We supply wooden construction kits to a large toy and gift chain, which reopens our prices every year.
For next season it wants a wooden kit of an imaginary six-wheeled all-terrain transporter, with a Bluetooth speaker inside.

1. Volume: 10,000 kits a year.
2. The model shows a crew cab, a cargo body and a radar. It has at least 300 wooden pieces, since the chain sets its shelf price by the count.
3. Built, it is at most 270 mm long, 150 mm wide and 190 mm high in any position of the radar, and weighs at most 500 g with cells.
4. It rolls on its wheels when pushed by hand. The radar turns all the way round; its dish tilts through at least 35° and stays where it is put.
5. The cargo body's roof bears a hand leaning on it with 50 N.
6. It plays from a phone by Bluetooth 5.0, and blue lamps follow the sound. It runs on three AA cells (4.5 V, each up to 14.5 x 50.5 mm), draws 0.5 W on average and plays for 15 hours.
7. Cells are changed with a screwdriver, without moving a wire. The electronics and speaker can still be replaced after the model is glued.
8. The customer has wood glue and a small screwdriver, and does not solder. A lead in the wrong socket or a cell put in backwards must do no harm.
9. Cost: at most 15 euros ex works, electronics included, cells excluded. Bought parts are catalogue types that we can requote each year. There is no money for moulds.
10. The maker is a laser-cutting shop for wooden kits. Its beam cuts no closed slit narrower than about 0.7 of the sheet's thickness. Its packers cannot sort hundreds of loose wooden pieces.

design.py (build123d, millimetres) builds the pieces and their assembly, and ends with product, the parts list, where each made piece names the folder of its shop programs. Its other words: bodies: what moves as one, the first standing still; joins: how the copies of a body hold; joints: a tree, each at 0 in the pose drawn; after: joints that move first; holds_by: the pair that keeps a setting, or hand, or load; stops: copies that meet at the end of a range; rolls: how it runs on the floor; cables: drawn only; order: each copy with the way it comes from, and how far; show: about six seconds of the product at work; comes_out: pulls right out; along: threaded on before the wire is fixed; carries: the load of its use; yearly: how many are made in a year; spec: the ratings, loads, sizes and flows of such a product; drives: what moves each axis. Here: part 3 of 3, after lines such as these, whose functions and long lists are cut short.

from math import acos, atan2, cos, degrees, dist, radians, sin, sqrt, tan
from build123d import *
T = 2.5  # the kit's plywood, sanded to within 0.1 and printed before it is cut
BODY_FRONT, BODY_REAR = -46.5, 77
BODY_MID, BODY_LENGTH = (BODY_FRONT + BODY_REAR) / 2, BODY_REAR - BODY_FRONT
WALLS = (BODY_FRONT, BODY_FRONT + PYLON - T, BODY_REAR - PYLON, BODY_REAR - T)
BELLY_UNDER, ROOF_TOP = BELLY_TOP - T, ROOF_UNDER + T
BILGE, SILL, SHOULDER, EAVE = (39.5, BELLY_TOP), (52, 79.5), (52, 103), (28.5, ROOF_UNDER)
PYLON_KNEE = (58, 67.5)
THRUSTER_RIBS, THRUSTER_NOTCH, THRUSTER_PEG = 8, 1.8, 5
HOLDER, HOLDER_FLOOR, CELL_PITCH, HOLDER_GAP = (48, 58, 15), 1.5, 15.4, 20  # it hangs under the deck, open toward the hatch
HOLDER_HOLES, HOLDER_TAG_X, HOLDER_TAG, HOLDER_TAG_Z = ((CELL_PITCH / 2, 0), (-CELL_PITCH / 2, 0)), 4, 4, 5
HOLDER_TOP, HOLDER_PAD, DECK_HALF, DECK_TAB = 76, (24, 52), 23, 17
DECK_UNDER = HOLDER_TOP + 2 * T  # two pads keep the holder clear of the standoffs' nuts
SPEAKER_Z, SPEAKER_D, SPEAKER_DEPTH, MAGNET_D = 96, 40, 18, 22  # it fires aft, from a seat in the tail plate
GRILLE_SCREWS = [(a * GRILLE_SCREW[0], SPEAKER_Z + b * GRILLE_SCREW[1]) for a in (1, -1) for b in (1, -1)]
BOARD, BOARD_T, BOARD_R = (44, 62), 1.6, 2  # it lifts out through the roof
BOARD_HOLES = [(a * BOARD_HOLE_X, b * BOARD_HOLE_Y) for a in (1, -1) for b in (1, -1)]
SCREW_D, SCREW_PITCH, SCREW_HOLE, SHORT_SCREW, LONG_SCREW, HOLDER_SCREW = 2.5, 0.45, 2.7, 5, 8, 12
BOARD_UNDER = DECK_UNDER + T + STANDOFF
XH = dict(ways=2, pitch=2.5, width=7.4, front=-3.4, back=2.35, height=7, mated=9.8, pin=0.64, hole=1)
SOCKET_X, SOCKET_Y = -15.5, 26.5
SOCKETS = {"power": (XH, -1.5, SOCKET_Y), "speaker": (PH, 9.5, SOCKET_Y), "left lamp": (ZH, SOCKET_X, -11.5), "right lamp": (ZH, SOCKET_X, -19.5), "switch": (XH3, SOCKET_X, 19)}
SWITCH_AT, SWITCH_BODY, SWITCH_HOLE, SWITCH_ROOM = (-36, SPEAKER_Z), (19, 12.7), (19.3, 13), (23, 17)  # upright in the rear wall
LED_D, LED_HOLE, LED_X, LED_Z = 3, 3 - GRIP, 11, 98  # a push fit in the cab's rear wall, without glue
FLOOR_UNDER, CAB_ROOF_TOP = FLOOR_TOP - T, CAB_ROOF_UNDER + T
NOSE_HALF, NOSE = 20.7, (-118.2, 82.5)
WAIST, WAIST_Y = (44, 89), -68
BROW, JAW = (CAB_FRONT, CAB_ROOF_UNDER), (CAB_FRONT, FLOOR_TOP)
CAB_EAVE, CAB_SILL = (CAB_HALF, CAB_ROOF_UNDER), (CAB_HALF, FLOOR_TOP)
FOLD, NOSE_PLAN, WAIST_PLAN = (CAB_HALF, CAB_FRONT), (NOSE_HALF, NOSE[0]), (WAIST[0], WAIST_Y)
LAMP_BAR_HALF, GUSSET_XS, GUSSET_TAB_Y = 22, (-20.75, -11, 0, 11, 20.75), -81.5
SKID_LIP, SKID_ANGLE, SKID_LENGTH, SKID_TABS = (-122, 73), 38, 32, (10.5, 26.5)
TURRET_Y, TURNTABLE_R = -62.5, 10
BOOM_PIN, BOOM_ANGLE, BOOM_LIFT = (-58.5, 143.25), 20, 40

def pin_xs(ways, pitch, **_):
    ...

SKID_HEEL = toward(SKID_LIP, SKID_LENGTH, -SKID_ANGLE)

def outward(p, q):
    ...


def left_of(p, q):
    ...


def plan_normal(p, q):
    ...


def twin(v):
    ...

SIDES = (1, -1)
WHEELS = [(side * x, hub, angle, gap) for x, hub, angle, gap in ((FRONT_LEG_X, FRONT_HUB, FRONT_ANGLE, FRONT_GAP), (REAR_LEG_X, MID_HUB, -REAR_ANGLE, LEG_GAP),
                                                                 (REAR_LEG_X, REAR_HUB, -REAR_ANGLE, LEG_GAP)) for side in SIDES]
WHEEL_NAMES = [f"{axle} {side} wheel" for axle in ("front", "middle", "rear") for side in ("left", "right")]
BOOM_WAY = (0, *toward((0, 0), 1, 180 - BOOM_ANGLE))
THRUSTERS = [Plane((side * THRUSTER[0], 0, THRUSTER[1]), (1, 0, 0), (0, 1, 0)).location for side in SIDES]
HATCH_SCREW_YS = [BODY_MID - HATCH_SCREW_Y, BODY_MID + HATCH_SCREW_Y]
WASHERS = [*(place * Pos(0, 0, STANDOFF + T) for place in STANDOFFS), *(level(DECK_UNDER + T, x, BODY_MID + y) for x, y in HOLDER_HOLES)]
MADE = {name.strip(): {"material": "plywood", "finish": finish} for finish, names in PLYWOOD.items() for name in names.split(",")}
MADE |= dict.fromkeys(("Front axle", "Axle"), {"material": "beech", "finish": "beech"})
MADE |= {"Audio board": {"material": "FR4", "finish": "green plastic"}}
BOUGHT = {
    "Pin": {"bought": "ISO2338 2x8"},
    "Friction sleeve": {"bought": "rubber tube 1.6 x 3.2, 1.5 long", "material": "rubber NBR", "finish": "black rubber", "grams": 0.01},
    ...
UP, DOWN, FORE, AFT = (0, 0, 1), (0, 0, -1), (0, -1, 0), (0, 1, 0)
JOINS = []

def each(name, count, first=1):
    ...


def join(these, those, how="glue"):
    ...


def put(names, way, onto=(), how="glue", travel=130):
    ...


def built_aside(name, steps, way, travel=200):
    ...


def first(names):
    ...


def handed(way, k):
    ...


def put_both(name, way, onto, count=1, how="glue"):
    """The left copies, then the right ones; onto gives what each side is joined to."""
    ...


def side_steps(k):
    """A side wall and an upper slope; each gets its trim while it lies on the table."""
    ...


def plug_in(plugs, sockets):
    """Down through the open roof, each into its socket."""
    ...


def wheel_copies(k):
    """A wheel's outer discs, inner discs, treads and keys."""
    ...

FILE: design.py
def wheel_steps(k, way):
    outer, inner, treads, keys = wheel_copies(k)
    steps = [first(inner[1:]), put(keys, (1, 0, 0), inner[1:]), put(treads[::2], (1, 0, 0), inner[1:]), put(treads[1::2], (1, 0, 0), inner[1:]),
             put(inner[:1], (1, 0, 0), keys + treads), put(outer[:1], (1, 0, 0), inner[:1] + keys), put(outer[1:], (-1, 0, 0), inner[1:] + keys)]
    return built_aside(WHEEL_NAMES[k], steps, way)


def cheek_steps(cheek, way, end, root=0):
    """A cheek with its spikes; way points to its outside."""
    steps = [first([cheek])]
    for kind, n in [("Axle", end)] + [("Root", root)] * (root > 0):
        steps += [put([f"{kind} strip-{n}"], way, [cheek]), put([f"{kind} spike-{n}"], way, [cheek, f"{kind} strip-{n}"])]
    return steps


def leg_steps(k):
    out, n = handed((1, 0, 0), k), k % 2 + 1
    if k < 2:
        inner, outer = each("Front cheek", 2, 2 * k + 1)
        plates = [f"Front mudguard-{n}", f"Front leg plate-{n}", f"Front leg plate-{n + 2}"]
    else:
        inner, outer = (f"{('Middle', 'Rear')[k > 3]} {side} cheek-{n}" for side in ("inner", "outer"))
        plates = [f"Knee guard-{k - 1}", f"Leg plate-{k - 1}", f"Knee plate-{k - 1}"] + [f"Fender top-{n}"] * (k > 3)
    axle = f"Front axle-{n}" if k < 2 else f"Axle-{k - 1}"
    join([outer], [*plates, axle])
    open_leg = [*cheek_steps(inner, twin(out), 2 * k + 1), *(put([piece], out, [inner]) for piece in [*plates, axle]),
                put([f"Axle spacer-{2 * k + 1}"], out), *wheel_steps(k, out), put([f"Axle spacer-{2 * k + 2}"], out)]
    closing = built_aside(WHEEL_NAMES[k] + " cheek", cheek_steps(outer, out, 2 * k + 2, k - 1), out)
    if k < 2:
        join([inner, outer], ["Cab floor-1"])
        return built_aside(WHEEL_NAMES[k] + " leg", open_leg + closing, DOWN)
    join([inner, outer], ["Belly-1"])
    join([outer], CROSS_WALLS[2:] if k > 3 else CROSS_WALLS[:2])
    return built_aside(WHEEL_NAMES[k] + " leg", open_leg, DOWN) + closing


def thruster_steps(k):
    strut, peg, hub, ring = (f"Thruster {piece}-{k + 1}" for piece in ("strut", "peg", "hub", "ring"))
    ribs = each("Thruster rib", THRUSTER_RIBS, k * THRUSTER_RIBS + 1)
    radial = lambda n: (THRUSTERS[k] * Rot(0, 0, 360 * n / THRUSTER_RIBS)).x_axis.direction
    cone = [first([hub]), *(put([rib], radial(n), [hub]) for n, rib in enumerate(ribs)), put([ring], AFT, ribs)]
    join([hub], [strut, peg])
    return [put([strut], AFT, ["Rear wall-1"]), put([peg], AFT, [strut, "Rear wall-1"]), *built_aside(f"thruster {k + 1}", cone, AFT)]


def ladder_steps(k):
    rails, treads = each("Ladder rail", 2, 2 * k + 1), [f"Top step-{k + 1}", *each("Ladder step", 2, 2 * k + 1)]
    join(rails, [f"Upper facet-{k + 1}", f"Lower facet-{k + 1}", "Cab floor-1"])
    return built_aside(f"ladder {k + 1}", [first(rails[:1]), put(treads, AFT, rails[:1]), put(rails[1:], AFT, treads)], handed(outward(WAIST, CAB_EAVE), k))


def bracket_steps(k):
    """A bumper bracket with a peg through each boss, and a lamp on each end of each peg."""
    bracket, steps = f"Bumper bracket-{k + 1}", []
    for n, lamps in enumerate((each("Bumper lamp", 2, 2 * k + 1), each("Bumper lamp", 2, 2 * k + 5), each("Large bumper lamp", 2, 2 * k + 1))):
        pin = f"Lamp peg-{2 * n + k + 1}"
        steps += [put([pin], (1, 0, 0), [bracket]), *(put([lamp], (side, 0, 0), [bracket, pin]) for lamp, side in zip(lamps, SIDES))]
    join([bracket], ["Skid-1"])
    return built_aside(f"bracket {k + 1}", [first([bracket]), *steps], left_of(SKID_HEEL, SKID_LIP))


CROSS_WALLS = ["Front wall-1", "Bulkhead-1", "Bulkhead-2", "Rear wall-1"]
SPINES, POSTS = each("Spine", 2), each("Cab post", 2)
POSTS_OF_BOARD, HOLDER_SCREWS = len(BOARD_HOLES), len(HOLDER_HOLES)
HATCH_NUTS = each("Nut", 2, len(WASHERS) + 1)
GRILLE_NUTS, GRILLE_WASHERS = each("Nut", len(GRILLE_SCREWS), len(WASHERS) + 3), each("Washer", len(GRILLE_SCREWS), len(WASHERS) + 1)
ALL_SOCKETS, ALL_PLUGS = ["Power socket-1", "Switch socket-1", "Socket-1", *each("Lamp socket", 2)], ["Power plug-1", "Switch plug-1", "Plug-1", *each("Lamp plug", 2)]
BOARD_STEPS = [first(["Audio board-1"]), put(ALL_SOCKETS, UP, ["Audio board-1"], "solder")]
DECK_STEPS = [
    first(["Deck-1"]), *(put(each(piece, POSTS_OF_BOARD), way) for piece, way in (("Standoff", UP), ("Washer", DOWN), ("Nut", DOWN))),
    put(["Holder pad-1"], DOWN), put(["Holder pad-2"], DOWN), put(["Cell holder-1"], DOWN), put(each("Holder screw", HOLDER_SCREWS), DOWN),
    *(put(each(piece, HOLDER_SCREWS, POSTS_OF_BOARD + 1), UP) for piece in ("Washer", "Nut")), *built_aside("board", BOARD_STEPS, UP), put(each("Board screw", POSTS_OF_BOARD), UP)]
BAY_STEPS = [
    first(["Bulkhead-1"]), *built_aside("deck", DECK_STEPS, AFT),
    put([*each("Lower slope", 2), *each("Roof rib", 2)], AFT, ["Bulkhead-1"]), put(["Bulkhead-2"], AFT, ["Deck-1", *each("Lower slope", 2), *each("Roof rib", 2)]),
    *(put([nut], DOWN, [wall]) for nut, wall in zip(HATCH_NUTS, each("Bulkhead", 2))), put(["Hatch frame-1"], DOWN, [*each("Bulkhead", 2), *HATCH_NUTS])]
join(["Deck-1"], ["Bulkhead-1"])
join([*each("Bulkhead", 2), "Hatch frame-1"], ["Belly-1"])
BODY_STEPS = [
    first(["Belly-1"]), *built_aside("bay", BAY_STEPS, UP), put(["Front wall-1", "Rear wall-1"], UP, ["Belly-1"]), put(["Switch-1"], AFT, ["Rear wall-1"], "snap"),
    *(put([f"Pylon cap-{n + 1}"], handed(outward(PYLON_KNEE, SILL), n // 2), CROSS_WALLS[2 * (n % 2):][:2]) for n in range(4))]
SKIN_STEPS = [*side_steps(0), *side_steps(1), put(["Body roof-1"], UP, [*CROSS_WALLS, *each("Roof rib", 2)])]
# The sleeve goes on the pin first, and the two into the boom; then a cheek goes on each end of the pin
join(["Friction sleeve-1"], ["Boom-1"], "press")
BOOM_STEPS = [
    first(["Boom-1"]), *(put([collar], -Vector(BOOM_WAY), ["Boom-1"]) for collar in each("Boom collar", 2)), put(["Dish-1"], BOOM_WAY, ["Boom-1"]),
    *put_both("Dish rib", (1, 0, 0), lambda n: ["Dish-1", "Boom collar-1"]), *built_aside("pivot", [first(["Pin-1"]), put(["Friction sleeve-1"], (1, 0, 0))], (1, 0, 0)),
    *put_both("Turret cheek", (1, 0, 0), lambda n: ["Pin-1", "Turntable-1"])]
join(each("Turret liner", 2) + each("Turret side", 2), ["Turret shelf-1"])
TURRET_STEPS = [
    first(["Turret core-1"]), put(["Turntable-1"], DOWN, ["Turret core-1"]), put(["Turret washer-1"], DOWN, ["Turret core-1", "Turntable-1"]),
    *(put([journal], DOWN, ["Turret core-1"]) for journal in each("Turret journal", 2)),
    *put_both("Turret foot", UP, lambda n: [f"Turret cheek-{n}", "Turntable-1"]), *built_aside("boom", BOOM_STEPS, UP),
    put(["Turret shelf-1"], AFT, ["Turret core-1", *each("Turret cheek", 2)]),
    *(step for k in (0, 1) for step in built_aside(f"turret side {k + 1}", [
        first([f"Turret side-{k + 1}"]), put([f"Turret liner-{k + 1}"], handed((-1, 0, 0), k), [f"Turret side-{k + 1}"])], handed((1, 0, 0), k))),
    put(["Mast-1"], UP, ["Turret shelf-1"])]
ROOF_STEPS = [first(["Cab roof-1"]), put(["Lamp bar-1"], UP, ["Cab roof-1"]), put(each("Lamp gusset", len(GUSSET_XS)), UP, ["Cab roof-1", "Lamp bar-1"])]
join(["Turret retainer-1"], ["Turret core-1"])
RADAR_STEPS = [
    put(["Turret base-1"], UP, ["Cab roof-1", *SPINES]), put(each("Turret pad", 2), UP, ["Turret base-1"]), *built_aside("turret", TURRET_STEPS, UP),
    {"put": ["Turret retainer-1"], "path": [[0, 0, -5], [0, -80, 0]]}]
FRAME_STEPS = [
    first(["Cab rear wall-1"]), put(each("LED", 2), AFT, ["Cab rear wall-1"], "press"), put(SPINES, FORE, ["Cab rear wall-1"]), put(["Dash deck-1"], FORE, SPINES),
    put(each("Crew seat", 2), UP, ["Dash deck-1"]), put(each("Astronaut", 2), UP, ["Dash deck-1"]), put(["Console stand-1"], UP, ["Dash deck-1"]),
    put(["Console-1"], UP, ["Console stand-1"]), put(["Joystick-1"], UP, ["Console-1"]), *put_both("Lower facet", outward(CAB_SILL, WAIST), lambda n: ["Cab rear wall-1"])]
join(["Cab floor-1", "Cab roof-1"], [*SPINES, "Cab rear wall-1"])
join(["Cab roof-1"], POSTS)
join(each("Bumper bracket", 2), ["Cab floor-1"])
join(SPINES, CROSS_WALLS[:2])
join(["Neck collar-2"], ["Front wall-1"])

CAB_STEPS = [
    first(["Cab floor-1"]), *built_aside("cab frame", FRAME_STEPS, UP), put(POSTS, UP, ["Cab floor-1"]),
    *put_both("Waist rib", (1, 0, 0), lambda n: [f"Cab post-{n}", "Cab rear wall-1"]), *put_both("Cheek rib", (1, 0, 0), lambda n: [f"Cab post-{n}"]),
    *built_aside("cab roof", ROOF_STEPS, UP), *RADAR_STEPS,
    put(["Windscreen-1"], left_of(NOSE, BROW), SPINES), put(["Chin-1"], left_of(JAW, NOSE), SPINES),
    *put_both("Front triangle", plan_normal(NOSE_PLAN, FOLD), lambda n: ["Dash deck-1", f"Cheek rib-{n}"]),
    *put_both("Rear triangle", plan_normal(FOLD, WAIST_PLAN), lambda n: [f"Waist rib-{n}", f"Cheek rib-{n}"]),
    *put_both("Upper facet", outward(WAIST, CAB_EAVE), lambda n: ["Cab rear wall-1"]),
    *built_aside("bumper", [first(["Skid-1"]), *bracket_steps(0), *bracket_steps(1)], DOWN),
    *leg_steps(0), *leg_steps(1), *ladder_steps(0), *ladder_steps(1),
    put(["Neck collar-1"], AFT, [*SPINES, "Cab rear wall-1"]), put(["Neck collar-2"], AFT, [*SPINES, "Neck collar-1"])]
join([*each("Tail rail", 2), "Tail plate-1"], ["Rear wall-1"])
TAIL_STEPS = [first(["Tail plate-1"]), put(each("Tail rail", 2), AFT, ["Tail plate-1"])]
TRIM_STEPS = [
    put(each("Front roof rail", 2), UP, ["Cab roof-1", "Body roof-1"]), put(each("Rear roof rail", 2), UP, ["Body roof-1"]),
    put(GRILLE_NUTS, AFT, ["Rear wall-1"]), *built_aside("tail", TAIL_STEPS, AFT), put(["Speaker-1", "Speaker gasket-1"], AFT), put(["Speaker grille-1"], AFT), put(GRILLE_WASHERS, AFT),
    put(each("Grille screw", len(GRILLE_SCREWS)), AFT), *thruster_steps(0), *thruster_steps(1), *put_both("Rung", outward(BILGE, SILL), lambda n: [f"Lower slope-{n}"], 4)]
# The leads come with their plugs. They are plugged in when all glue has set, and the roof panel snaps in over them, dry
join(["Panel clip-1"], each("Bulkhead", 2), "snap")
CLOSING_STEPS = [plug_in(ALL_PLUGS, ALL_SOCKETS), *built_aside("roof panel", [first(["Roof panel-1"]), put(["Panel clip-1"], DOWN, ["Roof panel-1"])], UP)]
# The cells go in last, through the belly, and come out the same way; no lead moves with them
HATCH_STEPS = [
    put(["Cell-2"], DOWN, ["Cell holder-1"], "snap"), put(["Cell-1", "Cell-3"], DOWN, ["Cell holder-1"], "snap"), put(["Cell hatch-1"], DOWN), put(each("Hatch screw", 2), DOWN)]
ORDER = [*BODY_STEPS, *(step for k in range(2, 6) for step in leg_steps(k)), *built_aside("cab", CAB_STEPS, FORE), *SKIN_STEPS, *TRIM_STEPS, *CLOSING_STEPS, *HATCH_STEPS]


def lead(socket, pin, *points):
    """A 26 AWG lead through these places, each with its direction, and down into the first or the last way of its plug."""
    series, x, y = SOCKETS[socket]
    plug = (x + pin_xs(**series)[1 - pin], BODY_MID + y, BOARD_UNDER + BOARD_T + series["mated"]), DOWN
    return {"d": 1, "finish": ("red plastic", "black plastic")[pin - 1], "through": [["frame", list(place), list(way)] for place, way in (*points, plug)]}


def from_holder(way):
    x, y, z = way * HOLDER_TAG_X, BODY_MID + HOLDER[1] / 2 + HOLDER_TAG, HOLDER_TOP - HOLDER_TAG_Z
    return [((x, y - 1, z), UP), ((x, y + 1, DECK_UNDER), UP), ((x - 1, y + 1, LEAD_RUN - 4), UP), ((x * 0.6 - 1.2, y - 3, LEAD_RUN), FORE)]


def from_switch(way):
    x, z = SWITCH_AT
    return [((x, BODY_REAR - 17, z + way * 3.5), FORE), ((x + 2, WALLS[2] - 2, z + 3 + way * 2), (0.5, -1, 0.5)), ((SOCKET_X - 4 + way * 2.5, BODY_MID + 23, LEAD_RUN + 1), (1, -1, 0))]


def from_speaker(way):
    y = BODY_REAR + T - 10
    return [((17.5, y, SPEAKER_Z + 3 * way), (1, -1, 0)), ((19 + way, WALLS[2] + T, SPEAKER_Z + 5 + way), (-0.3, -1, 0.3)), ((12 + way, WALLS[2] - 6, LEAD_RUN - 1), (-0.6, -1, 0))]


def from_lamp(side, way):
    socket_y = BODY_MID + SOCKETS["left lamp" if side > 0 else "right lamp"][2]
    return [((side * LED_X + way * 1.25, BODY_FRONT, LED_Z), AFT), ((side * 7 - 4 + way, WALLS[1], LED_Z + 2), (-0.3, 1, 0)), ((SOCKET_X + 1 + side + way, socket_y - 5, LEAD_RUN - 4), (-0.3, 1, 0))]


PINS, LEAD_RUN = ((1, -1), (2, 1)), BOARD_UNDER + BOARD_T + XH["mated"] + 4.5
# Cell rail: 4.5 V from three AA cells (3 V when they are spent), 0.8 A at the loudest peaks. The holder's own short leads end at the two-way power socket; a resettable fuse
# of 1.1 A follows at once, then the rocker switch on the three-way switch socket, then a MOSFET against reversed cells.
# On this rail the amplifier's bridge of four transistors drives the speaker (4 ohm, 0.8 W unclipped) through the speaker socket.
# 5 V rail: 80 mA at the most from a step-up converter, for the receiver, the amplifier's drivers and the two blue lamps in the cab. These glow with 2.5 mA each while the set is on,
# and swell to 11 mA with the sound, through a lamp socket each. There is no motor, brake, encoder or sensor; the switch is the only stop.
CABLES = [
    *(lead(socket, pin, *path(way)) for socket, path in (("power", from_holder), ("switch", from_switch), ("speaker", from_speaker)) for pin, way in PINS),
    *(lead(socket, pin, *from_lamp(side, way)) for socket, side in (("left lamp", 1), ("right lamp", -1)) for pin, way in PINS),
]
HATCH_SCREWS, UNSCREWED = ["front hatch screw", "rear hatch screw"], 8 * 360

product = {
    "name": "Ba Xia transporter, six-wheeled plywood rover model with Bluetooth speaker",
    "yearly": 10000,
    "pieces": {**{name: {"folder": name.lower().replace(" ", "_"), **words} for name, words in MADE.items()}, **BOUGHT},
    "bodies": {
        "frame": ["Belly-1"],
        **{name: [copy for part in wheel_copies(k) for copy in part] for k, name in enumerate(WHEEL_NAMES)},
        "turret": ["Turret core-1", "Turntable-1", "Turret washer-1", "Turret retainer-1", "Turret shelf-1", "Mast-1", "Pin-1",
                   *(copy for piece in ("journal", "cheek", "foot", "liner", "side") for copy in each(f"Turret {piece}", 2))],
        "boom": ["Boom-1", "Dish-1", "Friction sleeve-1", *each("Boom collar", 2), *each("Dish rib", 2)],
        **{name: [f"Hatch screw-{k + 1}"] for k, name in enumerate(HATCH_SCREWS)},
        "hatch": ["Cell hatch-1"],
    },
    "joins": JOINS,
    "drives": [],
    "joints": [
        *({"name": name, "type": "hinge", "on": "frame", "moves": name, "at": [x, *hub], "axis": [1, 0, 0]} for name, (x, hub, *_) in zip(WHEEL_NAMES, WHEELS)),
        {"name": "radar turret", "type": "hinge", "on": "frame", "moves": "turret", "at": [0, TURRET_Y, CAB_ROOF_TOP], "axis": [0, 0, 1]},
        {"name": "radar boom", "type": "hinge", "on": "turret", "moves": "boom", "at": [0, *BOOM_PIN], "axis": [-1, 0, 0], "range": [0, BOOM_LIFT], "holds_by": ["Pin-1", "Friction sleeve-1"]},
        *({"name": name, "type": "screw", "on": "frame", "moves": name, "at": [0, y, BELLY_UNDER], "axis": [0, 0, -1], "pitch": SCREW_PITCH, "range": [0, UNSCREWED], "comes_out": True}
          for name, y in zip(HATCH_SCREWS, HATCH_SCREW_YS)),
        {"name": "cell hatch", "type": "slide", "on": "frame", "moves": "hatch", "at": [0, BODY_MID, BELLY_UNDER], "axis": [0, 0, -1], "range": [0, 30], "comes_out": True,
         "after": dict.fromkeys(HATCH_SCREWS, UNSCREWED), "holds_by": ["Hatch screw-1", "Cell hatch-1"]},
    ],
    "stops": [{"joint": "radar boom", "at": 0, "between": ["Boom-1", "Turret core-1"]}, {"joint": "radar boom", "at": BOOM_LIFT, "between": ["Boom-1", "Turret shelf-1"]},
              {"joint": "cell hatch", "at": 0, "between": ["Cell hatch-1", "Hatch frame-1"]}],
    "rolls": {"along": [0, -1, 0], "wheels": [[name, wheel_copies(k)[0][0]] for k, name in enumerate(WHEEL_NAMES)]},
    "cables": CABLES,
    "order": ORDER,
    "show": [{"light": True, "seconds": 0.5}, {"move": {"roll": 150}, "seconds": 1.8}, {"move": {"radar boom": BOOM_LIFT}, "seconds": 0.8},
             {"move": {"radar turret": 360}, "seconds": 1.8}, {"move": {"radar boom": 0, "roll": 0}, "seconds": 1.5}],
    "carries": [{"on": ["Body roof-1", "Roof panel-1"], "newtons": 50}],  # a hand that leans on it
    "spec": {"size": [134, 242, 160], "grams": 400, "volts": 4.5, "watts": 0.5, "run_hours": 15},
}
